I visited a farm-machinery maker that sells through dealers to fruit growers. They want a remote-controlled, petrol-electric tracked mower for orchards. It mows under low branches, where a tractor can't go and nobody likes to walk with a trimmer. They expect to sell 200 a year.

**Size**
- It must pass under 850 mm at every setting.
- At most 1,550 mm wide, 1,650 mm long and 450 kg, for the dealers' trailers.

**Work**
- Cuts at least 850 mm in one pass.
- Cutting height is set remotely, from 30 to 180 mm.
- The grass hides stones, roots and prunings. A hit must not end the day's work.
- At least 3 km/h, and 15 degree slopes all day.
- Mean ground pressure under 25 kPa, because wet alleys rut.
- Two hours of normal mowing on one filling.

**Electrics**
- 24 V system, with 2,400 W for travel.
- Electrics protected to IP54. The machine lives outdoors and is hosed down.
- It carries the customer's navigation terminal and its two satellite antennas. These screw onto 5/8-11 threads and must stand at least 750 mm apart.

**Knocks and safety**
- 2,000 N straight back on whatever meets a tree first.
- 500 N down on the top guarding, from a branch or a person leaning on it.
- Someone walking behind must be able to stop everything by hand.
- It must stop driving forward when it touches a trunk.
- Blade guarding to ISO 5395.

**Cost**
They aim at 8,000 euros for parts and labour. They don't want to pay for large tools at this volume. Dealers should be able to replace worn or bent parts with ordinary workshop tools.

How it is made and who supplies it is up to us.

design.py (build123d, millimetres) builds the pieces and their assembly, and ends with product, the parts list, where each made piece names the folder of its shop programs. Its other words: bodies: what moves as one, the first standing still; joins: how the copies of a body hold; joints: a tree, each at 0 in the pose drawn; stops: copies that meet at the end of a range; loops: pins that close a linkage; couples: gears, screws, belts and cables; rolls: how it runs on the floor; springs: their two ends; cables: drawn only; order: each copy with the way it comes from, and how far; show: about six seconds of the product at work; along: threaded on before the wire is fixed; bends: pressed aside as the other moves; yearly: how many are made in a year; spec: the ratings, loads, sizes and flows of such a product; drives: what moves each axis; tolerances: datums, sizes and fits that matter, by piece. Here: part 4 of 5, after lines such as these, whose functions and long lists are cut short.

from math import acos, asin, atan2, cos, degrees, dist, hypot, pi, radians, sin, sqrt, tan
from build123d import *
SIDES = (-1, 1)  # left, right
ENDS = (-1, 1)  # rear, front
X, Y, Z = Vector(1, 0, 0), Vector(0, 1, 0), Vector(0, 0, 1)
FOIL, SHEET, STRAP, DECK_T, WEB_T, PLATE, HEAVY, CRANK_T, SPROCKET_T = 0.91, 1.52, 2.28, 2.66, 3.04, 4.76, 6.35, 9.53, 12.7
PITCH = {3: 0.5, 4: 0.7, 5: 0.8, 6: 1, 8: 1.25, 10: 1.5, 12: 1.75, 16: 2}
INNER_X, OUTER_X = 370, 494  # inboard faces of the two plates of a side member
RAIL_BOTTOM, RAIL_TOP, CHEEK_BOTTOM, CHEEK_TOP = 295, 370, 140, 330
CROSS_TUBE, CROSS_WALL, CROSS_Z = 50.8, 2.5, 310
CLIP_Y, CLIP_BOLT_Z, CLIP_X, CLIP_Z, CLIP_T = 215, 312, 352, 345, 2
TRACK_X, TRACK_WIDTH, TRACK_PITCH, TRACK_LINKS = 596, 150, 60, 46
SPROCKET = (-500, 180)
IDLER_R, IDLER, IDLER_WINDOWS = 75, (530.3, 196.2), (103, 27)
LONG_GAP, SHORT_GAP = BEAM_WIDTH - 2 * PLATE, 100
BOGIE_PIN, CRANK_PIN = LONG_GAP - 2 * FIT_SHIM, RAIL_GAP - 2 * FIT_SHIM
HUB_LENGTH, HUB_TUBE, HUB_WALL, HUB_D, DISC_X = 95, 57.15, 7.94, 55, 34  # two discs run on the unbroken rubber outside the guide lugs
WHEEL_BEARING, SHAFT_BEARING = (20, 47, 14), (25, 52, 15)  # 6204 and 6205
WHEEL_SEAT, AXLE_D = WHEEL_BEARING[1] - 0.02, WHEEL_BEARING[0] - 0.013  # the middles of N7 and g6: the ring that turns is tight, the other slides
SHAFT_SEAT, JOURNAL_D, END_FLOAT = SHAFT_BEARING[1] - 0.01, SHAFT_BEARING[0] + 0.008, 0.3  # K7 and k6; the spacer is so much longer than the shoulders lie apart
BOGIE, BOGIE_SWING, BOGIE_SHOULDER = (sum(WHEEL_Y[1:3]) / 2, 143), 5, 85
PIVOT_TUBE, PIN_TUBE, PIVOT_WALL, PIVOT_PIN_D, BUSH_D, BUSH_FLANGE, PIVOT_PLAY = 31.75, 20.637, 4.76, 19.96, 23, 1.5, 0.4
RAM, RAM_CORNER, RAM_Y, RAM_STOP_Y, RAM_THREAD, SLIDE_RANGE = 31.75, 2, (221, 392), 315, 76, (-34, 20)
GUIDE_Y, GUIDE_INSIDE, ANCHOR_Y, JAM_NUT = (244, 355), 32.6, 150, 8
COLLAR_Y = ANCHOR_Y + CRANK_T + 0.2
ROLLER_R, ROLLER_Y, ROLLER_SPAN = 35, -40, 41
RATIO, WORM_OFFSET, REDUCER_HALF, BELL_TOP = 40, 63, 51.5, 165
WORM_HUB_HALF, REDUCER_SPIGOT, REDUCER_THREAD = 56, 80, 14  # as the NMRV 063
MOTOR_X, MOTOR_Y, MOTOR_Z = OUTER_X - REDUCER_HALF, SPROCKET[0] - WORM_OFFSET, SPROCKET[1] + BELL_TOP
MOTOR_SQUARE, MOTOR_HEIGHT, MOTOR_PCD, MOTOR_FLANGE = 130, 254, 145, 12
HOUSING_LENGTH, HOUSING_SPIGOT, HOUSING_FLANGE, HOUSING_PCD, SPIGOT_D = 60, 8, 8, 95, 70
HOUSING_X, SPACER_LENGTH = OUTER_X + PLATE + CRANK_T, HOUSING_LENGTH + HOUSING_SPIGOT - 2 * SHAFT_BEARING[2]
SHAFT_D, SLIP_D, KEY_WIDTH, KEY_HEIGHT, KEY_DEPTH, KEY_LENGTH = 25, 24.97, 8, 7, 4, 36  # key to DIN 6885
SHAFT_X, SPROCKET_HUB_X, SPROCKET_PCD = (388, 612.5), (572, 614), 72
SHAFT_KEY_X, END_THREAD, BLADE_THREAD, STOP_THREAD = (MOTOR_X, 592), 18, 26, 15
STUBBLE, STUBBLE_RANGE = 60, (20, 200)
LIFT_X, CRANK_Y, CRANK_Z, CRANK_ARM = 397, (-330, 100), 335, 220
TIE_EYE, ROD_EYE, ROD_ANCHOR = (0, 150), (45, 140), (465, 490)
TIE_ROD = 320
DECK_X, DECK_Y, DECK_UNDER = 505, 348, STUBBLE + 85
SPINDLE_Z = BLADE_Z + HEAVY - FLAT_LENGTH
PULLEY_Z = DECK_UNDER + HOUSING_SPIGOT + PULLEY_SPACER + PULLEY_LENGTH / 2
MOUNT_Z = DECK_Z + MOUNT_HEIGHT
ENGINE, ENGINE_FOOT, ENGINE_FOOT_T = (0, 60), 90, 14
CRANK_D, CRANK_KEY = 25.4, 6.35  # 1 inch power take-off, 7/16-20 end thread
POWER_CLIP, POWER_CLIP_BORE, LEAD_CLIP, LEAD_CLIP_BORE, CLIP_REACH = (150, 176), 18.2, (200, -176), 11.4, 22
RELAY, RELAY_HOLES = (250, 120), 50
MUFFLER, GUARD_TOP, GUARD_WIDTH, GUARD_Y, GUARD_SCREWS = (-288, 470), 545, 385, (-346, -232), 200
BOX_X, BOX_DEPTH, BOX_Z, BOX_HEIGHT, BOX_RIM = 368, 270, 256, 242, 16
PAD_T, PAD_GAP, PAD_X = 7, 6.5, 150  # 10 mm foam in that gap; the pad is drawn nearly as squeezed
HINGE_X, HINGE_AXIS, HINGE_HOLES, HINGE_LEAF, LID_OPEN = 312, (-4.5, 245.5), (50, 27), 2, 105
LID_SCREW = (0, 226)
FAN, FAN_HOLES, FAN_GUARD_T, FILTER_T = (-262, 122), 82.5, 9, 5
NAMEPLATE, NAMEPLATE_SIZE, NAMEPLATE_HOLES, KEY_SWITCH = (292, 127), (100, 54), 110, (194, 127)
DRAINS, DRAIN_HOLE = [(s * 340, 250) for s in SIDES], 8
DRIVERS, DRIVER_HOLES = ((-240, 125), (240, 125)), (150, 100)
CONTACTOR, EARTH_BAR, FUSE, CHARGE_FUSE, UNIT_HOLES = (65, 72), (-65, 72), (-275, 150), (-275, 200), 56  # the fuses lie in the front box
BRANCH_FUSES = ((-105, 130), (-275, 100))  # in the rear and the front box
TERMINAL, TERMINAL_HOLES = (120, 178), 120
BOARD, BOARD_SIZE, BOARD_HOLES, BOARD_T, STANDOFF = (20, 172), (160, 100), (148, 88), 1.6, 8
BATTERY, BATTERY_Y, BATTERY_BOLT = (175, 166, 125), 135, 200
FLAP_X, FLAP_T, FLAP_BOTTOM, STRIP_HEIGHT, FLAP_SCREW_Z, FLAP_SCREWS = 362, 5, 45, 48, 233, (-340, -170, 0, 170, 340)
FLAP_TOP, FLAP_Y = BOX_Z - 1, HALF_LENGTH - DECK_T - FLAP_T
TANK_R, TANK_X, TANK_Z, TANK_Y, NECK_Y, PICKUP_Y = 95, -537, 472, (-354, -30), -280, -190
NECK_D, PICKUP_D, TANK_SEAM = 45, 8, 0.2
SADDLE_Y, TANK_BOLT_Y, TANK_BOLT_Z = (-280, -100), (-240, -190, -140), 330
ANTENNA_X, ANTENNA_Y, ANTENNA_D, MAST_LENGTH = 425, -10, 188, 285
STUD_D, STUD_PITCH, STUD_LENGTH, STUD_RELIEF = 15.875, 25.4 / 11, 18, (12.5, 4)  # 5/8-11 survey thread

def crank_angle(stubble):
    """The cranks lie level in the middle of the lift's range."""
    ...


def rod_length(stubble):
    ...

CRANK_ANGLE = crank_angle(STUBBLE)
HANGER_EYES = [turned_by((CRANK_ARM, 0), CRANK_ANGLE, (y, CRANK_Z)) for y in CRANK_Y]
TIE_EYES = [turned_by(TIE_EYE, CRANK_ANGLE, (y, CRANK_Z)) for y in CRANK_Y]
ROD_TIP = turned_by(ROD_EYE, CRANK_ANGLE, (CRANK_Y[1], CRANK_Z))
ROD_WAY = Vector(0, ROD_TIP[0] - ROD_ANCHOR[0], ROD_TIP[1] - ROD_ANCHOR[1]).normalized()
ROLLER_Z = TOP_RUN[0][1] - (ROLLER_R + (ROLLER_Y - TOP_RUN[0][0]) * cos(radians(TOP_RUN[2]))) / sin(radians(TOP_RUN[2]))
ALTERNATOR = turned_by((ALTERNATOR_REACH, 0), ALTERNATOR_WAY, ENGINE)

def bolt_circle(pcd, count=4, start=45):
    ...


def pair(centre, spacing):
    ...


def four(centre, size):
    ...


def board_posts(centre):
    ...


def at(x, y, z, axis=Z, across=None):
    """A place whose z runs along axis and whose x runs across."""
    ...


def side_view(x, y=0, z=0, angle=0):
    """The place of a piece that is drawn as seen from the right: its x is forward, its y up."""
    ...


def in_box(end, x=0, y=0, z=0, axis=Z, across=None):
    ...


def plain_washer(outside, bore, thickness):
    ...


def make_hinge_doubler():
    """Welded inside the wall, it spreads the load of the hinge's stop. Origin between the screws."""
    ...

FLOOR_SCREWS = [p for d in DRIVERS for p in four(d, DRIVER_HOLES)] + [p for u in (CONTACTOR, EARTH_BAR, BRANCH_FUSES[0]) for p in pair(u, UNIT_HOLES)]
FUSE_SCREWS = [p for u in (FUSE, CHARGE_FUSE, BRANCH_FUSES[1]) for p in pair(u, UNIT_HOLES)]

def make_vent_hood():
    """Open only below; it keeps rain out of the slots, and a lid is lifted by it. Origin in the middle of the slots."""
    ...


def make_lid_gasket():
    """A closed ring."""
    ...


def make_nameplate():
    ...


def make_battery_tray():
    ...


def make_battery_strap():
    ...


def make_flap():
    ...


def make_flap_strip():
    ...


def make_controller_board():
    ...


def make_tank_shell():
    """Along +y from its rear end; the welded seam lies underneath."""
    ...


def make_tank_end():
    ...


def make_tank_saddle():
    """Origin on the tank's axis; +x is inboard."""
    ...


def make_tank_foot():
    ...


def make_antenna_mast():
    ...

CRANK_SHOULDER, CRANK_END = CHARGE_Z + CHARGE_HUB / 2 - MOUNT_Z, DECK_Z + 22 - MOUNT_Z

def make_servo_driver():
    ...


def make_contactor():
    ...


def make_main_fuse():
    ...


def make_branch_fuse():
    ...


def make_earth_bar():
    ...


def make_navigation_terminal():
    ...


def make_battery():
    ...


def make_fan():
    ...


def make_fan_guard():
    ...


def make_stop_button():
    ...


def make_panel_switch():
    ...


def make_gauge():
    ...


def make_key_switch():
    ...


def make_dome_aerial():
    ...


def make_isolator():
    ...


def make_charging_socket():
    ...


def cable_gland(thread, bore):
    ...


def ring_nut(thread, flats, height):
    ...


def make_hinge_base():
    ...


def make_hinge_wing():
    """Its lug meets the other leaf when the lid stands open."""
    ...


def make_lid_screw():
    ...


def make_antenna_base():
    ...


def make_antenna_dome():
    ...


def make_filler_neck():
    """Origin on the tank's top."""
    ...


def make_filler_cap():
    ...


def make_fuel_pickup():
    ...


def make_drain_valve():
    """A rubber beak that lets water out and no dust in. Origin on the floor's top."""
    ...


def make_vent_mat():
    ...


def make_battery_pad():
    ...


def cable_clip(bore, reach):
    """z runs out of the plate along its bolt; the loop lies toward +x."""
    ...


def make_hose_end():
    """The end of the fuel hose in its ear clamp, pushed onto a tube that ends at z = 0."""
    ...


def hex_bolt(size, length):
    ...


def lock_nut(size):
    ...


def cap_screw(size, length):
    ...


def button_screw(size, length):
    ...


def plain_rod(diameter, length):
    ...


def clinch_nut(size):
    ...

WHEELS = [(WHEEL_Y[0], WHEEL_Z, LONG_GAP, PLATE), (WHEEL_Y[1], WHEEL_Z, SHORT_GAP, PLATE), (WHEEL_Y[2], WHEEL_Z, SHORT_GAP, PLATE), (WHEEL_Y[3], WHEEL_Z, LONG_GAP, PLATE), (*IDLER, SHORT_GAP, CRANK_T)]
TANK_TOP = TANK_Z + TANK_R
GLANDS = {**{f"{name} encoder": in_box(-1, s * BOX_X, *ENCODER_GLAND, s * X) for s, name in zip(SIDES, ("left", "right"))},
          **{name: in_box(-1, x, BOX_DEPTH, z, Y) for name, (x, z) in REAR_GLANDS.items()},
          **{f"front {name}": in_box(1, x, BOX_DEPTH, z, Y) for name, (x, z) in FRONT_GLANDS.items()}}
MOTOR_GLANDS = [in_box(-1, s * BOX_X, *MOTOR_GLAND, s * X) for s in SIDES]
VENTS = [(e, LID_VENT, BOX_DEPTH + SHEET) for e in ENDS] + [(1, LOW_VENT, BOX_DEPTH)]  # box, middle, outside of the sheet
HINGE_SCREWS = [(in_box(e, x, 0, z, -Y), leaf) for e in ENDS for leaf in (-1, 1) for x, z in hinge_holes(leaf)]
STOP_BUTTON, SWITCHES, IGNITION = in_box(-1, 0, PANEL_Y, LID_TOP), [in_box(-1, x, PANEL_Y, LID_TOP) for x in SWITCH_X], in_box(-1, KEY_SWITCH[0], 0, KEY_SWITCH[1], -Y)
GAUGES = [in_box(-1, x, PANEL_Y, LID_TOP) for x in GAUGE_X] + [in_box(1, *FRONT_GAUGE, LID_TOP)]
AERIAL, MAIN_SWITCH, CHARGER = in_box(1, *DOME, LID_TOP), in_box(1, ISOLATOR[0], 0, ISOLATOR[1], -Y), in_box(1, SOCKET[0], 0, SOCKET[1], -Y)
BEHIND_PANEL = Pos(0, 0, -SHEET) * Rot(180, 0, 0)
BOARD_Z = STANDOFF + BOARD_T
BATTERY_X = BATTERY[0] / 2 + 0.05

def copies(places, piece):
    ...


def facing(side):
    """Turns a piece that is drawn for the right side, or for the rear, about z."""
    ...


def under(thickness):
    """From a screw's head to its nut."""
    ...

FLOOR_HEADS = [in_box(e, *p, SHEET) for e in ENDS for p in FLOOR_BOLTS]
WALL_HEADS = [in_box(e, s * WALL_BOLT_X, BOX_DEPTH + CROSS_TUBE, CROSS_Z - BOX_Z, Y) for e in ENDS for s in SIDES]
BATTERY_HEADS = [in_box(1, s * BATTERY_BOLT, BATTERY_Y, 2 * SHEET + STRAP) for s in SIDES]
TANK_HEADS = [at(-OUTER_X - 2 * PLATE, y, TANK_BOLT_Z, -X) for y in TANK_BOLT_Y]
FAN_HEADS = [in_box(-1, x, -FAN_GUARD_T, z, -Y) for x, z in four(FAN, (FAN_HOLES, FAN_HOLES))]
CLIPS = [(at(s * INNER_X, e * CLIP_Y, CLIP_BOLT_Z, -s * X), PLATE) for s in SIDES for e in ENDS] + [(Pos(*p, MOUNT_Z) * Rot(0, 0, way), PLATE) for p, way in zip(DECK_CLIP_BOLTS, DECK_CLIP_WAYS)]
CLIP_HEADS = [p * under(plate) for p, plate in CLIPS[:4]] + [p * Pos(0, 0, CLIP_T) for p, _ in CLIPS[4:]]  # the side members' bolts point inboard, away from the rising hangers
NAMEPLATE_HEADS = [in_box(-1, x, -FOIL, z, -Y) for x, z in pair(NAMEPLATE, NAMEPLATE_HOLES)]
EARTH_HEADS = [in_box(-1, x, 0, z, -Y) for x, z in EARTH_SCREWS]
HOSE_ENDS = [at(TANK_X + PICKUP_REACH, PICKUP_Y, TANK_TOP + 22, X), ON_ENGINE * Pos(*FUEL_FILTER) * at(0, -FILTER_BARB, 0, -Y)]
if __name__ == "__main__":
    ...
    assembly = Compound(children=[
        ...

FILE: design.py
        *copies([in_box(e, x, y, z) for e, (x, z), y in VENTS], make_vent_hood()),  # Vent hood
        *copies([in_box(e, x, y - SHEET, z, -Y) for e, (x, z), y in VENTS], make_vent_mat()),  # Vent mat
        *copies([in_box(e, *p, SHEET) for e in ENDS for p in DRAINS], make_drain_valve()),  # Drain valve
        *copies([in_box(e, 0, 0, BOX_HEIGHT) for e in ENDS], make_lid_gasket()),  # Lid gasket
        *copies([in_box(e, s * HINGE_X, SHEET, HINGE_AXIS[1] - HINGE_HOLES[1] / 2, -Y) for e in ENDS for s in SIDES], make_hinge_doubler()),  # Hinge doubler
        *copies(hinges := [in_box(e, s * HINGE_X, *HINGE_AXIS) for e in ENDS for s in SIDES], make_hinge_base()),  # Hinge base
        *copies(hinges, make_hinge_wing()),  # Hinge wing
        *copies([p * Pos(0, 0, HINGE_LEAF) for p, _ in HINGE_SCREWS], m4 := button_screw(4, 12)),  # Hinge screw
        *copies([p * BEHIND_PANEL for p, leaf in HINGE_SCREWS if leaf > 0], nut4 := lock_nut(4)),  # Hinge nut
        *copies([p * under(SHEET + STRAP) for p, leaf in HINGE_SCREWS if leaf < 0], clinch_nut(4)),  # Doubler nut
        *copies([in_box(e, LID_SCREW[0], BOX_DEPTH + SHEET, LID_SCREW[1], Y) for e in ENDS], make_lid_screw()),  # Lid screw
        *copies([in_box(e, LID_SCREW[0], BOX_DEPTH - SHEET, LID_SCREW[1], -Y) for e in ENDS], clinch_nut(6)),  # Lid nut
        *copies(FLOOR_HEADS, m8x20),  # Floor bolt
        *copies([p * under(SHEET + HEAVY) for p in FLOOR_HEADS], nut8),  # Floor nut
        *copies(WALL_HEADS, hex_bolt(8, 65)),  # Wall bolt
        *copies([p * under(CROSS_TUBE + SHEET) for p in WALL_HEADS], nut8),  # Wall nut
        *copies(GLANDS.values(), cable_gland(20, 13)),  # Cable gland
        *copies([p * BEHIND_PANEL for p in GLANDS.values()], ring_nut(20, 24, 5)),  # Gland nut
        *copies(MOTOR_GLANDS, cable_gland(25, 18)),  # Motor gland
        *copies([p * BEHIND_PANEL for p in MOTOR_GLANDS], ring_nut(25, 30, 5)),  # Motor gland nut
        STOP_BUTTON * make_stop_button(),  # Emergency stop button-1
        *copies(SWITCHES, make_panel_switch()),  # Panel switch
        IGNITION * make_key_switch(),  # Key switch-1
        AERIAL * make_dome_aerial(),  # Dome aerial-1
        CHARGER * make_charging_socket(),  # Charging socket-1
        *copies([p * BEHIND_PANEL for p in (STOP_BUTTON, *SWITCHES, IGNITION, AERIAL, CHARGER)], ring_nut(22, 28, 5)),  # Switch nut
        *copies(GAUGES, make_gauge()),  # Gauge
        MAIN_SWITCH * make_isolator(),  # Battery isolator-1
        *copies([p * BEHIND_PANEL for p in (*GAUGES, MAIN_SWITCH)], ring_nut(52, 60, 6)),  # Gauge nut
        in_box(-1, NAMEPLATE[0], 0, NAMEPLATE[1], -Y) * make_nameplate(),  # Nameplate-1
        *copies(NAMEPLATE_HEADS, m4),  # Nameplate screw
        *copies([p * under(FOIL + SHEET) for p in NAMEPLATE_HEADS], nut4),  # Nameplate nut
        *copies(EARTH_HEADS, button_screw(6, 12)),  # Earth screw
        *copies([p * BEHIND_PANEL for p in EARTH_HEADS], nut6),  # Earth nut
        in_box(-1, FAN[0], SHEET, FAN[1], Y) * make_fan(),  # Fan-1
        in_box(-1, FAN[0], 0, FAN[1], -Y) * make_fan_guard(),  # Fan guard-1
        in_box(-1, FAN[0], 0, FAN[1], -Y) * plain_rod(98, FILTER_T),  # Filter mat-1
        *copies(FAN_HEADS, button_screw(4, 45)),  # Fan screw
        *copies([p * under(FAN_GUARD_T + SHEET + 25) for p in FAN_HEADS], nut4),  # Fan nut
        *copies([in_box(-1, *p, SHEET) for p in DRIVERS], make_servo_driver()),  # Servo driver
        in_box(-1, *CONTACTOR, SHEET) * make_contactor(),  # Contactor-1
        in_box(1, *FUSE, SHEET) * (fuse := make_main_fuse()),  # Main fuse-1
        in_box(1, *CHARGE_FUSE, SHEET) * fuse,  # Charge fuse-1
        *copies([in_box(e, *p, SHEET) for e, p in zip(ENDS, BRANCH_FUSES)], make_branch_fuse()),  # Branch fuse
        in_box(-1, *EARTH_BAR, SHEET) * make_earth_bar(),  # Negative bus bar-1
        in_box(-1, TERMINAL[0], BOX_DEPTH - SHEET, TERMINAL[1], -Y) * make_navigation_terminal(),  # Navigation terminal-1
        *copies([in_box(-1, *p, 0, -Z) for p in FLOOR_SCREWS] + [in_box(-1, x, BOX_DEPTH, z, Y) for x, z in pair(TERMINAL, TERMINAL_HOLES)], m5 := button_screw(5, 10)),  # Unit screw with thread lock
        *copies([in_box(1, *p, 0, -Z) for p in FUSE_SCREWS], m5),  # Fuse screw with thread lock
        in_box(-1, *BOARD, STANDOFF) * make_controller_board(),  # Controller board-1
        *copies([in_box(-1, *p) for p in board_posts(BOARD)], plain_washer(4.2, 3, STANDOFF)),  # Standoff
        *copies([in_box(-1, *p, BOARD_Z) for p in board_posts(BOARD)], cap_screw(3, 6)),  # Board screw
        in_box(1, 0, BATTERY_Y, SHEET) * make_battery_tray(),  # Battery tray-1
        *copies([in_box(1, s * BATTERY_X, BATTERY_Y, 2 * SHEET) for s in SIDES], make_battery()),  # Battery
        in_box(1, 0, BATTERY_Y, 2 * SHEET) * make_battery_strap(),  # Battery strap-1
        *copies([in_box(1, s * PAD_X, BATTERY_Y, 2 * SHEET + BATTERY[2] + PAD_GAP - PAD_T) for s in SIDES], make_battery_pad()),  # Battery pad
        *copies(BATTERY_HEADS, m8x20),  # Strap bolt
        *copies([p * under(2 * SHEET + STRAP) for p in BATTERY_HEADS], nut8),  # Strap nut
        *copies(flaps := [at(0, e * FLAP_Y, FLAP_SCREW_Z, e * Y, -e * X) for e in ENDS], make_flap()),  # Flap
        *copies([p * Pos(0, 0, FLAP_T) for p in flaps], make_flap_strip()),  # Flap strip
        *copies([p * Pos(x, 0, FLAP_T + DECK_T) for p in flaps for x in FLAP_SCREWS], button_screw(6, 16)),  # Flap screw with thread lock
        Pos(TANK_X, TANK_Y[0], TANK_Z) * make_tank_shell(),  # Tank shell-1
        *copies([at(TANK_X, y - 4 * e, TANK_Z, Y) for e, y in zip(ENDS, TANK_Y)], make_tank_end()),  # Tank end
        *copies([at(TANK_X, y, TANK_Z, -Y) for y in SADDLE_Y], make_tank_saddle()),  # Tank saddle
        side_view(-OUTER_X - 1.5 * PLATE, 0, TANK_BOLT_Z) * make_tank_foot(),  # Tank foot-1
        *copies(TANK_HEADS, m8x20),  # Tank bolt
        *copies([p * under(2 * PLATE) for p in TANK_HEADS], nut8),  # Tank nut
        Pos(TANK_X, NECK_Y, TANK_TOP) * make_filler_neck(),  # Filler neck-1
        Pos(TANK_X, NECK_Y, TANK_TOP) * make_filler_cap(),  # Filler cap-1
        Pos(TANK_X, PICKUP_Y, TANK_TOP) * make_fuel_pickup(),  # Fuel pickup-1
        *copies(HOSE_ENDS, make_hose_end()),  # Fuel hose end
        *copies([Pos(s * ANTENNA_X, ANTENNA_Y, RAIL_TOP) for s in SIDES], make_antenna_mast()),  # Antenna mast
        *copies([at(s * ANTENNA_X, ANTENNA_Y, RAIL_TOP - PLATE, -Z) for s in SIDES], m10),  # Mast screw with thread lock
        *copies(antennas := [Pos(s * ANTENNA_X, ANTENNA_Y, RAIL_TOP + MAST_LENGTH) * facing(s) for s in SIDES], make_antenna_base()),  # Antenna base
        *copies(antennas, make_antenna_dome()),  # Antenna dome
        *copies([p for p, _ in CLIPS[:4]], cable_clip(2 * (INNER_X - CLIP_X) - 3, CLIP_Z - CLIP_BOLT_Z)),  # Cable clip
        CLIPS[4][0] * cable_clip(LEAD_CLIP_BORE, CLIP_REACH),  # Lead clip-1
        CLIPS[5][0] * cable_clip(POWER_CLIP_BORE, CLIP_REACH),  # Power cable clip-1
        *copies(CLIP_HEADS, hex_bolt(6, 16)),  # Clip bolt
        *copies([p * under(PLATE + CLIP_T) for p in CLIP_HEADS], nut6),  # Clip nut
    ])


# ---------------------------------------------------------------- the product

ORANGE, ZINC, BLACK, RUBBER, WHITE, BRASS = "#f04612 paint", "zinc steel", "black paint", "black rubber", "white plastic", "#b39a55 paint"
STEEL, THIN = "mild steel S235", "steel DC01"
NAMES = ("left", "right")


def made(material, finish, *names):
    return {name: {"folder": name.lower().replace(" ", "_"), "material": material, "finish": finish} for name in names}


def standard(size, *names, **more):
    return {name: {"bought": size, **more} for name in names}


def unit(what, material, finish, grams, *threads):
    return {"bought": what, "material": material, "finish": finish, "grams": grams, **({"threads": list(threads)} if threads else {})}


def thread(male, d, start, end, pitch=None):
    return {"male": male, "d": d, "pitch": pitch or PITCH[d], "from": list(start), "to": list(end)}


def barrel(d, depth, pitch=1):
    return thread(True, d, (0, 0, 0), (0, 0, -depth), pitch)


def base_threads(places):
    return [thread(False, 5, (*p, 0), (*p, 11)) for p in places]


REDUCER = "worm reducer size 63, 40:1, 25 mm hollow output, with servo flange"
MOTOR = "brushless servo motor 24 V 1200 W 3000 rpm 3.8 N m, 130 frame, with encoder and 8 N m spring brake"
PUSH_ROD = "linear actuator 24 V 2500 N, 120 mm stroke, self-locking screw, limit switches and potentiometer"
PETROL = "vertical-shaft petrol engine 608 cc 12.5 kW 40 N m with ignition relay, speed sensor, fuel pump, muffler and 24 V starter"
CLUTCH = "electromagnetic blade clutch and brake 24 V 50 W 110 N m, two A grooves"
DYNAMO = "alternator 28 V 110 A with regulator, load-dump diodes and 90 mm pulley"
IDLER_PULLEY = "flat belt idler pulley 100 x 24 with sealed ball bearings"
HINGE = "friction torque hinge 80 x 45, 4 N m, with stop"
FILTER = "round guard for a 92 mm fan, with open-cell filter mat, IP54"
ANTENNA = "multi-band GNSS survey antenna, 5/8-11 mount, TNC socket"

PIECES = {
    **made(STEEL, ORANGE, "Inner plate", "Outer plate", "Rear leg", "Front leg", "Corner plate", "Drive doubler", "Corner cover", "Antenna shelf", "Rod lug", "Cross tube", "Cross web", "Crush tube", "End angle", "Track beam", "Beam rib", "Beam tie", "Beam end", "Ram guide", "Screw anchor", "Roller ear",
           "Bogie arm", "Bogie hub", "Deck", "Deck hatch", "Hanger", "Hanger gusset", "Deck rib", "Deck shoe", "Spring lug", "Tensioner arm", "Arm hub", "Spindle doubler", "Baffle",
           "Cage arch", "Cage knee", "Cage post", "Opposite cage post", "Cage foot", "Cage tab", "Cage rail", "Bumper bracket", "Tank saddle", "Tank foot"),
    **made(STEEL, BLACK, "Wheel hub", "Road wheel", "Idler wheel", "Rear lift crank", "Front lift crank", "Crank hub", "Engine mount", "Bumper"),
    **made(STEEL, ZINC, "Long sleeve", "Tensioner spacer", "Curtain strip", "Idler ram", "Fork bridge", "Fork arm", "Roller sleeve", "Bearing spacer", "Pulley spacer", "Blade washer", "Antenna mast", "Spindle pulley", "Charge pulley"),
    **made(STEEL, BRASS, "Flap strip"),
    **made("steel C45", BLACK, "Sprocket"),
    **made("steel C45", ZINC, "Long axle", "Short axle", "Bogie pin", "Crank pin", "Arm pin", "End washer"),
    **made("steel C45", "blackened steel", "Sprocket hub", "Drive shaft", "Spindle"),
    **made("alloy steel 42CrMo4", ZINC, "Blade bush"),
    **made("spring steel", ZINC, "Tensioner spring"),
    **made("wear steel 450 HB", BLACK, "Fixed blade", "Swinging blade"),
    **made("aluminium 6061-T6", "black anodised aluminium", "Bearing housing"),
    **made("aluminium 5052-H32", "aluminium", "Nameplate"),
    **made("acetal (POM)", "black plastic", "Top roller"),
    **made(THIN, ORANGE, "Rear box wall", "Rear box floor", "Rear lid", "Front box wall", "Front box floor", "Front lid", "Lid end", "Opposite lid end", "Lid rail", "Vent hood", "Hinge doubler", "Tank shell", "Tank end", "Muffler guard"),
    **made(THIN, BLACK, "Belt cover", "Battery tray", "Battery strap"),
    **made("rubber EPDM", RUBBER, "Flap", "Deck curtain"),
    **made("foam", RUBBER, "Lid gasket"),  # closed-cell NBR, which bears petrol and oil
    **made("FR4", "green", "Controller board"),
    **{f"{use} bearing {ring} ring": unit(f"sealed ball bearing {size}-2RS C3", "bearing steel 100Cr6", "steel", grams)
       for use, size, masses in (("Wheel", 6204, (36, 70)), ("Shaft", 6205, (46, 82))) for ring, grams in zip(("inner", "outer"), masses)},
    **standard("ISO4017 M6x12", "Cover screw with thread lock", "Guard screw with thread lock"),
    **standard("ISO4017 M6x16", "Clip bolt"),
    **standard("ISO4017 M8x20", "Mount bolt", "Floor bolt", "Strap bolt", "Tank bolt", "Arm stop with thread lock"),
    **standard("ISO4017 M8x25", "Housing bolt"),
    **standard("ISO4017 M8x30", "Engine bolt"),
    **standard("ISO4017 M8x50", "Clutch stud"),
    **standard("ISO4017 M8x65", "Wall bolt"),
    **standard("ISO4017 M10x20", "End screw with thread lock", "Mast screw with thread lock"),
    **standard("ISO4017 M10x25", "Sprocket screw with thread lock"),
    **standard("ISO4017 M10x30", "Corner bolt"),
    **standard("ISO4017 M10x40", "Short idler screw with thread lock"),
    **standard("ISO4017 M10x60", "Long idler screw with thread lock"),
    **standard("ISO4017 M10x65", "Roller bolt"),
    **standard("ISO4017 M10x80", "Tensioner bolt"),
    **standard("ISO4017 M10x120", "Short axle bolt"),
    **standard("ISO4017 M10x130", "Idler axle bolt"),
    **standard("ISO4017 M10x140", "Crank bolt"),
    **standard("ISO4017 M10x170", "Long axle bolt", "Bogie bolt"),
    **standard("ISO10642 M12x30", "Blade bolt with thread lock"),
    **standard("ISO10642 M12x35", "Swing bolt"),
    **standard("ISO4017 M16x110", "Tension screw"),
    **standard("ISO4762 M3x6", "Board screw"),
    **standard("ISO4762 M8x12", "Stop screw with thread lock"),
    **standard("ISO4762 M8x25", "Motor screw with thread lock"),
    **standard("ISO4762 M8x35", "Reducer screw with thread lock"),
    **standard("ISO7380 M4x12", "Hinge screw"),
    **standard("ISO7380 M4x45", "Fan screw"),
    **standard("ISO7380 M5x10", "Unit screw with thread lock", "Fuse screw with thread lock"),
    **standard("ISO7380 M5x12", "Relay screw with thread lock"),
    **standard("ISO7380 M6x16", "Flap screw with thread lock"),
    **standard("ISO7380 M6x20", "Curtain screw"),
    **standard("ISO7380 M4x12", "Nameplate screw", finish="blackened steel"),
    **standard("ISO7380 M6x12", "Earth screw", finish="blackened steel"),
    **standard("ISO10511 M4", "Hinge nut", "Fan nut", "Nameplate nut"),
    **standard("ISO7040 M6", "Clip nut", "Curtain nut", "Earth nut"),
    **standard("ISO7040 M8", "Housing nut", "Mount nut", "Engine nut", "Clutch stud nut", "Floor nut", "Wall nut", "Strap nut", "Tank nut"),
    **standard("ISO7040 M10", "Roller nut", "Tensioner nut", "Corner nut"),
    **standard("ISO7040 M12", "Blade nut"),
    **standard("ISO4032 M10", "Axle nut with thread lock", "Pivot nut with thread lock"),
    **standard("ISO4035 M8", "Arm stop nut"),
    **standard("ISO4035 M12", "Clevis nut"),
    **standard("ISO4035 M16", "Jam nut"),
    **standard("ISO7089 M10", "Tensioner washer"),
    **standard("DIN6799 9", "Pin clip"),
    **standard(f"ROD M12x{TIE_ROD}", "Tie rod"),
    **standard("CLINCH M4", "Doubler nut"),
    **standard("CLINCH M6", "Lid nut", "Cover nut"),
    **standard("STANDOFF M3x8", "Standoff"),
    "Track": unit(f"rubber track {TRACK_WIDTH} x {TRACK_PITCH} x {TRACK_LINKS} with steel cords and cores", "rubber", RUBBER, 13500),
    "Reducer case": unit(REDUCER, "aluminium A380", BLACK, 4000, *[thread(False, 8, (*p, s * REDUCER_HALF), (*p, s * (REDUCER_HALF - REDUCER_THREAD))) for s in SIDES for p in bolt_circle(HOUSING_PCD)],
                         *[thread(False, 8, (x - WORM_OFFSET, BELL_TOP, z), (x - WORM_OFFSET, BELL_TOP - 14, z)) for x, z in bolt_circle(MOTOR_PCD)]),
    "Worm wheel": unit(REDUCER, "steel", "steel", 1800),
    "Worm": unit(REDUCER, "steel", "steel", 800),
    "Track motor": unit(MOTOR, "aluminium", BLACK, 6200),
    "Track motor rotor": unit(MOTOR, "steel", "steel", 2300),
    "Key": unit(f"parallel key DIN 6885 A {KEY_WIDTH} x {KEY_HEIGHT} x {KEY_LENGTH}", "steel C45", "steel", 15),
    "Shim": unit("shim rings DIN 988 25 x 35, 1.8 in all, chosen at assembly", "steel", "steel", 7),
    **{name: unit("shim washer 10.5 x 25 x 2, chosen at assembly from 1 to 3 thick", "steel", ZINC, 6) for name in ("Axle shim", "Pivot shim", "Cage shim")},
    "Crankshaft key": unit("parallel key 1/4 inch square, 90 long", "steel C45", "steel", 28),
    "Pivot bush": unit("flanged wrapped plain bush 20 x 23 x 21.5, PTFE lined", "phosphor bronze", "bronze", 22),
    "Push rod case": unit(PUSH_ROD, "aluminium", BLACK, 1900),
    "Push rod": unit(PUSH_ROD, "stainless steel 304", "stainless steel", 600),
    "Clevis": unit("clevis DIN 71752 G 12 x 48, M12", "steel", ZINC, 180, thread(False, 12, (0, 0, 72), (0, 0, 48))),
    "Clevis pin": unit("clevis pin 12 x 24 with head and clip groove", "steel C45", ZINC, 30),
    "Tensioner hub": unit(IDLER_PULLEY, "steel", ZINC, 60),
    "Tensioner wheel": unit(IDLER_PULLEY, "steel", ZINC, 380),
    "Left blade belt": unit("V-belt A33 with aramid cord, 889 outside", "rubber CR", RUBBER, 100),
    "Right blade belt": unit("V-belt A36 with aramid cord, 965 outside", "rubber CR", RUBBER, 105),
    "Alternator belt": unit("cogged wedge belt XPA 832, 850 outside", "rubber CR", RUBBER, 90),
    "Engine block": unit(PETROL, "aluminium A380", "dark grey paint", 22000),
    "Engine shroud": unit(PETROL, "PP", "black plastic", 2200),
    "Engine filter bowl": unit(PETROL, "PA6", WHITE, 80),
    "Fuel filter": unit(PETROL, "steel", ZINC, 160),
    "Muffler": unit(PETROL, "steel", BLACK, 2400, *[thread(False, 6, (*p, GUARD_TOP - SHEET - MUFFLER[1]), (*p, GUARD_TOP - SHEET - MUFFLER[1] - 14)) for p in pair((0, 0), GUARD_SCREWS)]),
    "Crankshaft": unit(PETROL, "steel", "steel", 10000, thread(False, 11.11, (0, 0, CRANK_END), (0, 0, CRANK_END + 28), 1.27)),
    "Crankshaft bolt with thread lock": unit("hexagon bolt 7/16-20 UNF x 1 1/4, grade 8", "steel", ZINC, 35, barrel(11.11, 31.75, 1.27)),
    "Clutch pulley": unit(CLUTCH, "steel", ZINC, 2900),
    "Clutch coil": unit(CLUTCH, "steel", ZINC, 1400),
    "Alternator": unit(DYNAMO, "aluminium A380", "dark grey paint", 4100),
    "Alternator rotor": unit(DYNAMO, "steel", "steel", 2700),
    "Starter relay": unit("starter relay 24 V 150 A", "PBT-GF30", "black plastic", 250, *base_threads(pair((0, 0), RELAY_HOLES))),
    "Foot plug": unit("ribbed plug for 1.5 inch square tube", "HDPE", "#f04612 plastic", 8),
    "Bumper plug": unit("ribbed plug for 1.25 inch square tube", "HDPE", "black plastic", 6),
    "Safety edge": unit("self-adhesive safety edge switch 25 x 25, normally closed, 24 V", "rubber EPDM", RUBBER, 650),
    "Hinge base": unit(HINGE, "steel", BRASS, 55),
    "Hinge wing": unit(HINGE, "steel", BRASS, 40),
    "Lid screw": unit("knurled thumb screw DIN 464 M6 x 10, with nylon locking patch", "steel", ZINC, 28, barrel(6, 10)),
    "Cable gland": unit("cable gland M20 x 1.5, IP68", "PA6", "black plastic", 11, barrel(20, 10, 1.5)),
    "Gland nut": unit("lock nut M20 x 1.5", "PA6", "black plastic", 2, thread(False, 20, (0, 0, 0), (0, 0, 5), 1.5)),
    "Motor gland": unit("cable gland M25 x 1.5, IP68", "PA6", "black plastic", 18, barrel(25, 10, 1.5)),
    "Motor gland nut": unit("lock nut M25 x 1.5", "PA6", "black plastic", 3, thread(False, 25, (0, 0, 0), (0, 0, 5), 1.5)),
    "Vent mat": unit("self-adhesive open-cell filter mat 230 x 60 x 10, IP54", "foam", RUBBER, 5),
    "Drain valve": unit("push-in duckbill drain valve for an 8 mm hole", "rubber NBR", RUBBER, 1),
    "Emergency stop button": unit("emergency stop button 22 mm, 60 mm mushroom, 2 NC contacts, 24 V 10 A, IP66, with panel gasket", "PC", "#d8141c plastic", 70, barrel(22, 14)),
    "Panel switch": unit("sealed push switch 22 mm with wide bezel, 24 V 3 A, IP67, with panel gasket", "PA6", "black plastic", 45, barrel(22, 14)),
    "Key switch": unit("key switch 22 mm, 24 V 10 A, IP66, with panel gasket", "brass", "#a8541c paint", 60, barrel(22, 14)),
    "Dome aerial": unit("4G dome aerial, M22 stud, with base gasket", "ASA", WHITE, 160, barrel(22, 14)),
    "Charging socket": unit("charging socket 24 V 15 A with flap and panel gasket", "PA6", WHITE, 45, barrel(22, 14)),
    "Switch nut": unit("ring nut M22 x 1", "PA6", "black plastic", 3, thread(False, 22, (0, 0, 0), (0, 0, 5), 1)),
    "Gauge": unit("52 mm panel gauge 24 V 1 W (volts, hours, charge), IP67, with panel gasket", "PC", "black plastic", 90, barrel(52, 20, 1.5)),
    "Battery isolator": unit("battery isolator switch 24 V 300 A, IP67, with panel gasket", "PBT-GF30", "black plastic", 220, barrel(52, 20, 1.5)),
    "Gauge nut": unit("ring nut M52 x 1.5", "PA6", "black plastic", 8, thread(False, 52, (0, 0, 0), (0, 0, 6), 1.5)),
    "Fan": unit("fan 92 x 25, 24 V 4 W, IP55", "PBT-GF30", "black plastic", 110),
    "Fan guard": unit(FILTER, "PA6", "black plastic", 55),
    "Filter mat": unit(FILTER, "foam", RUBBER, 2),
    "Servo driver": unit("brushless servo driver 24 V, 70 A rated, 150 A peak, CAN, with current limit, brake output and an enable input for each direction", "aluminium", "black anodised aluminium", 1200, *base_threads(four((0, 0), DRIVER_HOLES))),
    "Contactor": unit("main contactor 24 V 300 A, coil 8 W", "PBT-GF30", "black plastic", 430, *base_threads(pair((0, 0), UNIT_HOLES))),
    **{f"{name} fuse": unit(f"bolt-down fuse {amps} A 32 V in a covered holder", "PBT-GF30", "black plastic", 110, *base_threads(pair((0, 0), UNIT_HOLES))) for name, amps in (("Main", 250), ("Charge", 150))},
    "Branch fuse": unit("blade fuse 15 A 32 V in a covered holder", "PBT-GF30", "black plastic", 35, *base_threads(pair((0, 0), UNIT_HOLES))),
    "Negative bus bar": unit("insulated bus bar 300 A, three studs", "PBT-GF30", "black plastic", 140, *base_threads(pair((0, 0), UNIT_HOLES))),
    "Navigation terminal": unit("navigation computer 24 V 8 W with two-antenna RTK receiver, IMU, 4G modem and CAN", "aluminium", "aluminium", 520, *base_threads(pair((0, 0), TERMINAL_HOLES))),
    "Battery": unit("AGM starter battery 12 V 26 Ah", "ABS", "dark grey plastic", 8000),
    "Filler neck": unit("weld-in filler neck M45 x 3", STEEL, ORANGE, 110, thread(True, NECK_D, (0, 0, 28), (0, 0, 10), 3)),
    "Filler cap": unit("vented fuel cap M45 x 3 with NBR seal", "PA6", "#f04612 plastic", 60, thread(False, NECK_D, (0, 0, 14), (0, 0, 28), 3)),
    "Fuel pickup": unit("weld-in fuel pickup tube 8 mm", STEEL, ORANGE, 40),
    "Fuel hose end": unit("end of the 7.5 x 12 NBR fuel hose, with stainless ear clamp", "rubber NBR", RUBBER, 4),
    "Antenna base": unit(ANTENNA, "aluminium", BLACK, 330, thread(False, STUD_D, (0, 0, 0), (0, 0, STUD_LENGTH + 3), STUD_PITCH)),
    "Antenna dome": unit(ANTENNA, "ASA", WHITE, 170),
    "Grommet": unit("cable grommet 6 x 16 for 5 mm sheet", "rubber NBR", RUBBER, 2),
    "Battery pad": unit("self-adhesive EPDM foam pad 38 x 38 x 10", "foam", RUBBER, 3),
    "Cable clip": unit("cushioned cable clip 33 mm", "steel", BLACK, 18),
    "Power cable clip": unit("cushioned cable clip 18 mm", "steel", BLACK, 12),
    "Lead clip": unit("cushioned cable clip 11 mm", "steel", BLACK, 9),
}
PIECES["Idler ram"]["threads"] = [thread(False, 16, (0, 0, 0), (0, RAM_THREAD, 0)), thread(False, 8, *[(0, RAM_STOP_Y - RAM_Y[0], RAM / 2 - depth) for depth in (0, STOP_THREAD)])]


def band(size, diameter, *heights):
    """Round faces about z that are held to a band on the size as drawn."""
    return [{"at": [-diameter / 2, 0, z], "size": size, "ra": 1.6} for z in heights]


def level(diameter, *heights):
    """Shoulders and ends that set a bearing pair's end play."""
    return [{"at": [diameter / 2, 0, z], "place": 0.05} for z in heights]


WHEEL_SEATS = [s * (HUB_LENGTH - WHEEL_BEARING[2]) / 2 for s in SIDES]
SHAFT_SEATS = (SHAFT_BEARING[2] / 2 - HOUSING_SPIGOT, HOUSING_LENGTH - SHAFT_BEARING[2] / 2)
PINS = {"Bogie": BOGIE_PIN, "Crank": CRANK_PIN}

FITS = {"Wheel hub": band("JS7", WHEEL_SEAT, *WHEEL_SEATS),
        "Bearing housing": band("JS7", SHAFT_SEAT, *SHAFT_SEATS) + level(49, SHAFT_BEARING[2] - HOUSING_SPIGOT, HOUSING_LENGTH - SHAFT_BEARING[2] - END_FLOAT),
        "Bearing spacer": level(28, 0, SPACER_LENGTH),
        "Drive shaft": band("js6", JOURNAL_D, HOUSING_X - SHAFT_X[0] + SHAFT_SEATS[1]) + band("js7", SLIP_D, *[x - SHAFT_X[0] for x in SHAFT_KEY_X]),
        "Spindle": band("js6", JOURNAL_D, DECK_UNDER - SPINDLE_Z - SHAFT_SEATS[1]) + band("js7", SLIP_D, PULLEY_Z - SPINDLE_Z),
        "Sprocket hub": band("H7", SHAFT_D, 20),
        "Spindle pulley": band("H7", SHAFT_D, 0),
        "Charge pulley": band("H7", CRANK_D, 0),
        **{name: band("js6", AXLE_D, *WHEEL_SEATS) for name in ("Long axle", "Short axle")},
        **{f"{name} hub": band("H7", BUSH_D, 0) for name in (*PINS, "Arm")},
        "Arm pin": band("js7", PIVOT_PIN_D, 0),
        **{f"{name} pin": band("js7", PIVOT_PIN_D, *[s * (length / 2 - 10) for s in SIDES]) for name, length in PINS.items()}}


def n(name, *numbers):
    return [f"{name}-{k}" for k in numbers]


def first(name, count):
    return n(name, *range(1, count + 1))


def lot(name, size, k):
    """The kth lot of size copies, counted from 0."""
    return n(name, *range(size * k + 1, size * (k + 1) + 1))


def put(names, way=Z, travel=100):
    return {"put": [names] if isinstance(names, str) else names, "from": list(way), "travel": travel}


def steer(names, *moves):
    """Puts in by several straight moves, listed from the piece's place outward."""
    return {"put": [names] if isinstance(names, str) else names, "path": [list(move) for move in moves]}


def begin(*names):
    return {"put": list(names)}


def group(name, *steps):
    return {"group": name, "steps": list(steps)}


def both_ways(names, travel):
    """Two copies that go on from the left and from the right."""
    return [put(name, side * X, travel) for name, side in zip(names, SIDES)]


def hinge(name, on, point, axis=X, moves=None, **more):
    return {"name": name, "type": "hinge", "on": on, "moves": moves or name, "at": list(point), "axis": list(axis), **more}


def joined(how, names, *others):
    return [[name, other, how] for name in ([names] if isinstance(names, str) else names) for other in others]


def bolted(side, shims, way, bolt, nut):
    """An axle or pin that stands in its gap gets its shims, its bolt from inboard and its nut."""
    return [put(shims, way, 180), put(bolt, -side * X, 180), put(nut, side * X, 25)]


bodies, joins, joints, stops, loops, couples, drives, springs, bends, order = {"frame": ["Inner plate-1"]}, [], [], [], [], [], [], [], [], []

# The frame is MIG welded in a jig.
order += [begin("Inner plate-1"), put(first("Cross tube", 2) + first("End angle", 2), X, 60), put("Inner plate-2", X, 60), put(first("Crush tube", 4), Y, 60), put(first("Cross web", 2), -Z, 160)]
joins += [join for k in (0, 1) for join in joined("weld", [*lot("Crush tube", 2, k), f"Cross web-{k + 1}"], f"Cross tube-{k + 1}")]
for k, s in enumerate(SIDES):
    inner, outer, beam, cover, shelf, lug, doubler = (f"{name}-{k + 1}" for name in ("Inner plate", "Outer plate", "Track beam", "Corner cover", "Antenna shelf", "Rod lug", "Drive doubler"))
    legs, corners, ribs, tie, beam_end = [f"Rear leg-{k + 1}", f"Front leg-{k + 1}"], lot("Corner plate", 2, k), lot("Beam rib", 3, k), f"Beam tie-{k + 1}", f"Beam end-{k + 1}"
    fittings = [f"Ram guide-{k + 1}", f"Screw anchor-{k + 1}", *lot("Roller ear", 2, k)]
    joins += joined("weld", first("Cross tube", 2) + first("Cross web", 2) + first("End angle", 2), inner) + joined("weld", [*legs, *corners, cover, shelf], inner, outer) + joined("weld", lug, cover, legs[1])
    joins += joined("weld", [*legs, *fittings, *ribs, tie, beam_end], beam) + joined("weld", tie, legs[0], ribs[0]) + joined("weld", ribs[1:], fittings[0]) + joined("weld", doubler, outer, legs[0], corners[0])
    order += [put([*legs, shelf], s * X, 200), put(cover, s * X, 200), put(lug, Z, 200), put(outer, Z, 300), put(corners[0], -Y, 40), put(corners[1], Y, 40), put(doubler, s * X, 40), put(beam, s * X, 60),
              put(fittings, Z, 200), put(ribs, Z, 200), put(tie, s * X, 150), put(beam_end, -Z, 120)]
order += [step for k, s in enumerate(SIDES) for step in (put(lot("Cable clip", 2, k), Z, 100), steer(lot("Clip bolt", 2, k), 30 * s * X, 100 * Z), put(lot("Clip nut", 2, k), -s * X, 60))]

LOCK_TURN = (RAM_Y[0] - COLLAR_Y - 3 * JAM_NUT) * 360 / PITCH[16]
for k, (s, side) in enumerate(zip(SIDES, NAMES)):
    x, one = s * TRACK_X, k + 1
    bogie, slide, screw, roller, sprocket, rotor, track = (*(f"{side} {part}" for part in ("bogie", "idler slide", "tension screw", "top roller", "sprocket", "motor rotor")), f"Track-{one}")
    arms, bushes = lot("Bogie arm", 2, k), lot("Pivot bush", 2, k)
    bodies[bogie] = [*arms, f"Bogie hub-{one}", *bushes]
    ram, bridge, fork_arms, stop, nuts, lock = f"Idler ram-{one}", f"Fork bridge-{one}", lot("Fork arm", 2, k), f"Stop screw with thread lock-{one}", lot("Jam nut", 3, k), f"{side} lock nut"
    bodies[slide] = [ram, bridge, *fork_arms, stop]
    bodies[screw] = [f"Tension screw-{one}", *nuts[:2]]  # two nuts, jammed together, are its thrust collar
    bodies[lock] = nuts[2:]
    bodies[roller] = [f"Top roller-{one}"]
    joins += joined("weld", arms, f"Bogie hub-{one}") + joined("press", bushes, f"Bogie hub-{one}") + joined("weld", [ram, *fork_arms], bridge)
    joints += [hinge(bogie, "frame", (x, *BOGIE), range=[-BOGIE_SWING, BOGIE_SWING], holds_by="load"),
               {"name": slide, "type": "slide", "on": "frame", "moves": slide, "at": [x, RAM_STOP_Y, IDLER[1]], "axis": list(Y), "range": list(SLIDE_RANGE)},
               hinge(screw, "frame", (x, ANCHOR_Y, IDLER[1]), -Y, range=[travel * 360 / PITCH[16] for travel in SLIDE_RANGE], after={lock: LOCK_TURN}, holds_by=[nuts[2], ram]),
               {"name": lock, "type": "screw", "on": screw, "moves": lock, "at": [x, RAM_Y[0], IDLER[1]], "axis": list(-Y), "pitch": PITCH[16], "range": [0, LOCK_TURN]},
               hinge(roller, "frame", (x, ROLLER_Y, ROLLER_Z)), hinge(sprocket, "frame", (x, *SPROCKET), -X), hinge(rotor, "frame", (s * MOTOR_X, MOTOR_Y, MOTOR_Z), Z)]
    stops += [{"joint": bogie, "at": e * BOGIE_SWING, "between": [arms[0], f"Track beam-{one}"]} for e in ENDS] + [{"joint": slide, "at": end, "between": [stop, f"Ram guide-{one}"]} for end in SLIDE_RANGE]
    stops += [{"joint": lock, "at": turn, "between": [nuts[2], other]} for turn, other in ((0, ram), (LOCK_TURN, nuts[1]))]
    couples += [{"follows": slide, "drive": screw, "ratio": PITCH[16] / 360, "between": [ram, f"Tension screw-{one}"]},
                {"follows": roller, "drive": sprocket, "between": [f"Top roller-{one}", f"Sprocket-{one}"], "belt": track},
                {"follows": rotor, "drive": sprocket, "ratio": RATIO, "between": [f"Worm-{one}", f"Worm wheel-{one}"], "unit": True}]
    drives.append({"joint": sprocket, "by": [f"Track motor-{one}", f"Track motor rotor-{one}"], "rated": 106, "peak": 230, "speed": 3000 * 6 / RATIO, "brake": True})  # 3.8 N m through a worm that passes 70%
    fixings = []
    for i, (carrier, (y, z, gap, _)) in enumerate(zip(("frame", bogie, bogie, "frame", slide), WHEELS)):
        w, wheel = 5 * k + i, f"{side} idler" if i == 4 else f"{side} road wheel {i + 1}"
        axle, bolt = [(f"Long axle-{2 * k + i // 3 + 1}", f"Long axle bolt-{2 * k + i // 3 + 1}"), (f"Short axle-{3 * k + i}", f"Short axle bolt-{2 * k + i}"), (f"Short axle-{3 * k + 3}", f"Idler axle bolt-{one}")][(0, 1, 1, 0, 2)[i]]
        hub, discs, nut = f"Wheel hub-{w + 1}", lot("Idler wheel", 2, k) if i == 4 else lot("Road wheel", 2, 4 * k + i), f"Axle nut with thread lock-{w + 1}"
        inners, outers, shims = lot("Wheel bearing inner ring", 2, w), lot("Wheel bearing outer ring", 2, w), lot("Axle shim", 2, w)
        sleeves = lot("Long sleeve", 2, 2 * k + i // 3) if gap == LONG_GAP else []
        bodies[wheel] = [hub, *discs, *outers]
        bodies[carrier] += [axle, *inners, *sleeves, *shims, bolt, nut]
        joins += joined("weld", discs, hub) + joined("press", outers, hub)
        joints.append(hinge(wheel, carrier, (x, y, z)))
        couples.append({"follows": wheel, "drive": sprocket, "between": [discs[1], f"Sprocket-{one}"], "belt": track})
        order.append(group(wheel, begin(hub), *both_ways(discs, 30), put(axle, X, 130), *both_ways([list(rings) for rings in zip(inners, outers)], 50), *both_ways(sleeves, 40)))
        fixings.append([put(f"@{wheel}", Y if i == 4 else -Z, 180), *bolted(s, shims, -Z, bolt, nut)])
    bends += [[track, disc] for disc in lot("Idler wheel", 2, k)]
    order += [group(bogie, begin(f"Bogie hub-{one}"), *both_ways(arms, 40), put(f"Bogie pin-{one}", X, 160), *both_ways(bushes, 40), *fixings[1], *fixings[2]),
              put(f"@{bogie}", -Z, 180), *bolted(s, lot("Pivot shim", 2, k), -Z, f"Bogie bolt-{one}", f"Pivot nut with thread lock-{one}"), *fixings[0], *fixings[3],
              group(slide, begin(ram), put(bridge, Y, 40), *both_ways(fork_arms, 20), *fixings[4]),
              put(f"Tension screw-{one}", -Y, 120), *[put(nut, Y, 120) for nut in nuts], put(f"@{slide}", Y, 500), put(stop, Z, 60),
              group(roller, begin(f"Top roller-{one}"), put(f"Roller sleeve-{one}", X, 60)), put(f"@{roller}", Z, 100), put(f"Roller bolt-{one}", s * X, 80), put(f"Roller nut-{one}", -s * X, 25)]

    # Track drive
    inners, outers, keys = lot("Shaft bearing inner ring", 2, k), lot("Shaft bearing outer ring", 2, k), lot("Key", 2, k)
    washers, end_screws, sprocket_screws = lot("End washer", 2, k), lot("End screw with thread lock", 2, k), lot("Sprocket screw with thread lock", 4, k)
    bodies[sprocket] = [f"Sprocket-{one}", f"Sprocket hub-{one}", f"Drive shaft-{one}", f"Worm wheel-{one}", f"Bearing spacer-{one}", f"Shim-{one}", *inners, *keys, *washers, *end_screws, *sprocket_screws]
    bodies[rotor] = [f"Track motor rotor-{one}", f"Worm-{one}"]
    joins += joined("press", outers, f"Bearing housing-{one}") + joined("press", inners, f"Drive shaft-{one}")
    order += [steer([f"Reducer case-{one}", f"Worm wheel-{one}", f"Worm-{one}"], -6 * s * X, 300 * Z),
              group(f"{side} cartridge", begin(f"Drive shaft-{one}"), put([inners[1], outers[1]], -s * X, 170), put(f"Bearing spacer-{one}", -s * X, 170), put(f"Bearing housing-{one}", -s * X, 170), put([inners[0], outers[0]], -s * X, 120), put(f"Shim-{one}", -s * X, 100), put(keys, Z, 80)),
              put(f"@{side} cartridge", s * X, 300), put(lot("Reducer screw with thread lock", 4, k), s * X, 130), put(washers[0], -s * X, 60), put(end_screws[0], -s * X, 60),
              put(f"Sprocket hub-{one}", s * X, 120), steer(f"Sprocket-{one}", 25 * s * X, 400 * (Z - Y)), put(sprocket_screws, s * X, 80), put(washers[1], s * X, 80), put(end_screws[1], s * X, 80),
              put([f"Track motor-{one}", f"Track motor rotor-{one}"], Z, 80), put(lot("Motor screw with thread lock", 4, k), Z, 280), {"put": [track], "in_place": "wound"}]

# Deck lift. Each push rod turns the front crank of its side, and a tie rod the rear one.
SWING = [crank_angle(stubble) - CRANK_ANGLE for stubble in STUBBLE_RANGE]
STROKE = [rod_length(stubble) - rod_length(STUBBLE) for stubble in STUBBLE_RANGE]
bodies["deck"] = []
for k, (s, side) in enumerate(zip(SIDES, NAMES)):
    x, one = s * LIFT_X, k + 1
    cranks, tie, case, rod = [f"{side} rear crank", f"{side} front crank"], f"{side} tie rod", f"{side} push rod case", f"{side} push rod"
    pins, clips = lot("Clevis pin", 6, k), lot("Pin clip", 6, k)
    for i, (crank, plate) in enumerate(zip(cranks, (f"Rear lift crank-{one}", f"Front lift crank-{one}"))):
        p = 2 * k + i
        hub, bushes = f"Crank hub-{p + 1}", lot("Pivot bush", 2, p + 2)
        bodies[crank] = [plate, hub, *bushes]
        joins += joined("weld", plate, hub) + joined("press", bushes, hub)
        joints.append(hinge(crank, "frame", (x, CRANK_Y[i], CRANK_Z), range=SWING))
        order += [group(crank, begin(hub), put(plate, -s * X, 50), put(f"Crank pin-{p + 1}", X, 140), *both_ways(bushes, 40)), put(f"@{crank}", Z, 200),
                  *bolted(s, lot("Pivot shim", 2, p + 2), Z, f"Crank bolt-{p + 1}", f"Pivot nut with thread lock-{p + 3}")]
    bodies["deck"] += pins[:2] + clips[:2]
    bodies[tie] = [f"Tie rod-{one}", *lot("Clevis", 2, k), *lot("Clevis nut", 2, k), *pins[2:4], *clips[2:4]]
    bodies[rod] = [f"Push rod-{one}", pins[4], clips[4]]
    bodies[case] = [f"Push rod case-{one}", pins[5], clips[5]]
    joins += [[clip, pin, "snap"] for clip, pin in zip(clips, pins)]
    joints += [hinge(tie, cranks[1], (x, *TIE_EYES[1])), hinge(case, "frame", (x, *ROD_ANCHOR)),
               {"name": rod, "type": "slide", "on": case, "moves": rod, "at": [x, *ROD_TIP], "axis": list(ROD_WAY), "range": STROKE}]
    loops += [{"between": [tie, cranks[0]], "at": [x, *TIE_EYES[0]], "axis": list(X)}, {"between": [rod, cranks[1]], "at": [x, *ROD_TIP], "axis": list(X)}]
    loops += [{"between": ["deck", crank], "at": [x, *eye], "axis": list(X)} for crank, eye in zip(cranks, HANGER_EYES) if crank != "left rear crank"]
    drives.append({"joint": rod, "by": [f"Push rod case-{one}", f"Push rod-{one}"], "rated": 2500, "peak": 2500, "speed": 8, "brake": True})
    order += [group(tie, begin(f"Tie rod-{one}"), *[put(name, e * Y, 60) for part in ("Clevis nut", "Clevis") for name, e in zip(lot(part, 2, k), ENDS)]), put(f"@{tie}", Z, 100),
              put([f"Push rod case-{one}", f"Push rod-{one}"], Z, 100), put(pins[2:], -s * X, 40), put(clips[2:], Z, 40)]
joints.append(hinge("deck", "left rear crank", (-LIFT_X, *HANGER_EYES[0])))

# The deck is built on a bench, with spindles, engine, clutch, alternator and belts.
deck_welds, under_welds = first("Hanger", 4) + first("Spindle doubler", 2) + n("Spring lug", 2, 4), first("Baffle", 2) + first("Deck rib", 2) + first("Deck shoe", 4)
engine = ["Engine block-1", "Engine shroud-1", "Engine filter bowl-1", "Fuel filter-1", "Muffler-1"]
joins += joined("weld", deck_welds + under_welds + first("Hanger gusset", 4), "Deck-1") + joined("press", lot("Cover nut", 4, 0), "Engine mount-1") + joined("press", lot("Cover nut", 4, 1), "Deck-1")
joins += joined("clamp", "Fuel hose end-1", "Fuel pickup-1") + joined("clamp", "Fuel hose end-2", "Fuel filter-1") + joined("weld", lot("Hanger gusset", 2, 0), "Hanger-1") + joined("weld", lot("Hanger gusset", 2, 1), "Hanger-4")
bodies["deck"] += ["Deck-1", *deck_welds, *under_welds, *engine, "Deck hatch-1", "Deck curtain-1", "Curtain strip-1", "Engine mount-1", "Grommet-1", "Lead clip-1", "Power cable clip-1", "Fuel hose end-2", "Muffler guard-1", "Clutch coil-1", "Clutch stud-1", "Clutch stud nut-1", "Alternator-1", "Starter relay-1", "Left blade belt-1", "Right blade belt-1", "Alternator belt-1",
                   *n("Bearing housing", 3, 4), *lot("Shaft bearing outer ring", 4, 1), *n("Clip bolt", 5, 6), *n("Clip nut", 5, 6), *first("Engine bolt", 6), *first("Engine nut", 6),
                   *[copy for name in ("Housing bolt", "Housing nut", "Mount bolt", "Mount nut", "Cover screw with thread lock", "Cover nut") for copy in first(name, 8)],
                   *[copy for name in ("Hanger gusset", "Curtain screw", "Curtain nut") for copy in first(name, 4)], *n("End washer", 8, 9, 10, 11),
                   *[copy for name in ("Arm pin", "Arm stop with thread lock", "Arm stop nut", "Tensioner spring", "Tensioner bolt", "Tensioner washer", "Tensioner nut", "Belt cover", "Guard screw with thread lock",
                                       "Relay screw with thread lock") for copy in first(name, 2)]]
bodies["crankshaft"] = ["Crankshaft-1", "Crankshaft key-1", "Charge pulley-1", "Clutch pulley-1", "End washer-7", "Crankshaft bolt with thread lock-1"]
bodies["alternator"] = ["Alternator rotor-1"]
joints += [hinge("crankshaft", "deck", (*ENGINE, MOUNT_Z), -Z), hinge("alternator", "deck", (*ALTERNATOR, MOUNT_Z), -Z)]
couples.append({"follows": "alternator", "drive": "crankshaft", "between": ["Alternator rotor-1", "Charge pulley-1"], "belt": "Alternator belt-1"})
drives.append({"joint": "crankshaft", "by": ["Engine block-1", "Crankshaft-1"], "rated": 36, "peak": 40, "speed": 3200 * 6})
bench, cutters = [begin("Deck-1"), put(deck_welds, Z, 60), put(first("Hanger gusset", 4), Z, 160), put(under_welds, -Z, 120), put(lot("Cover nut", 4, 1), Z, 20),
                  put("Deck curtain-1", -Y, 20), put("Curtain strip-1", -Y, 20), put(first("Curtain screw", 4), -Y, 30), put(first("Curtain nut", 4), Y, 20)], []
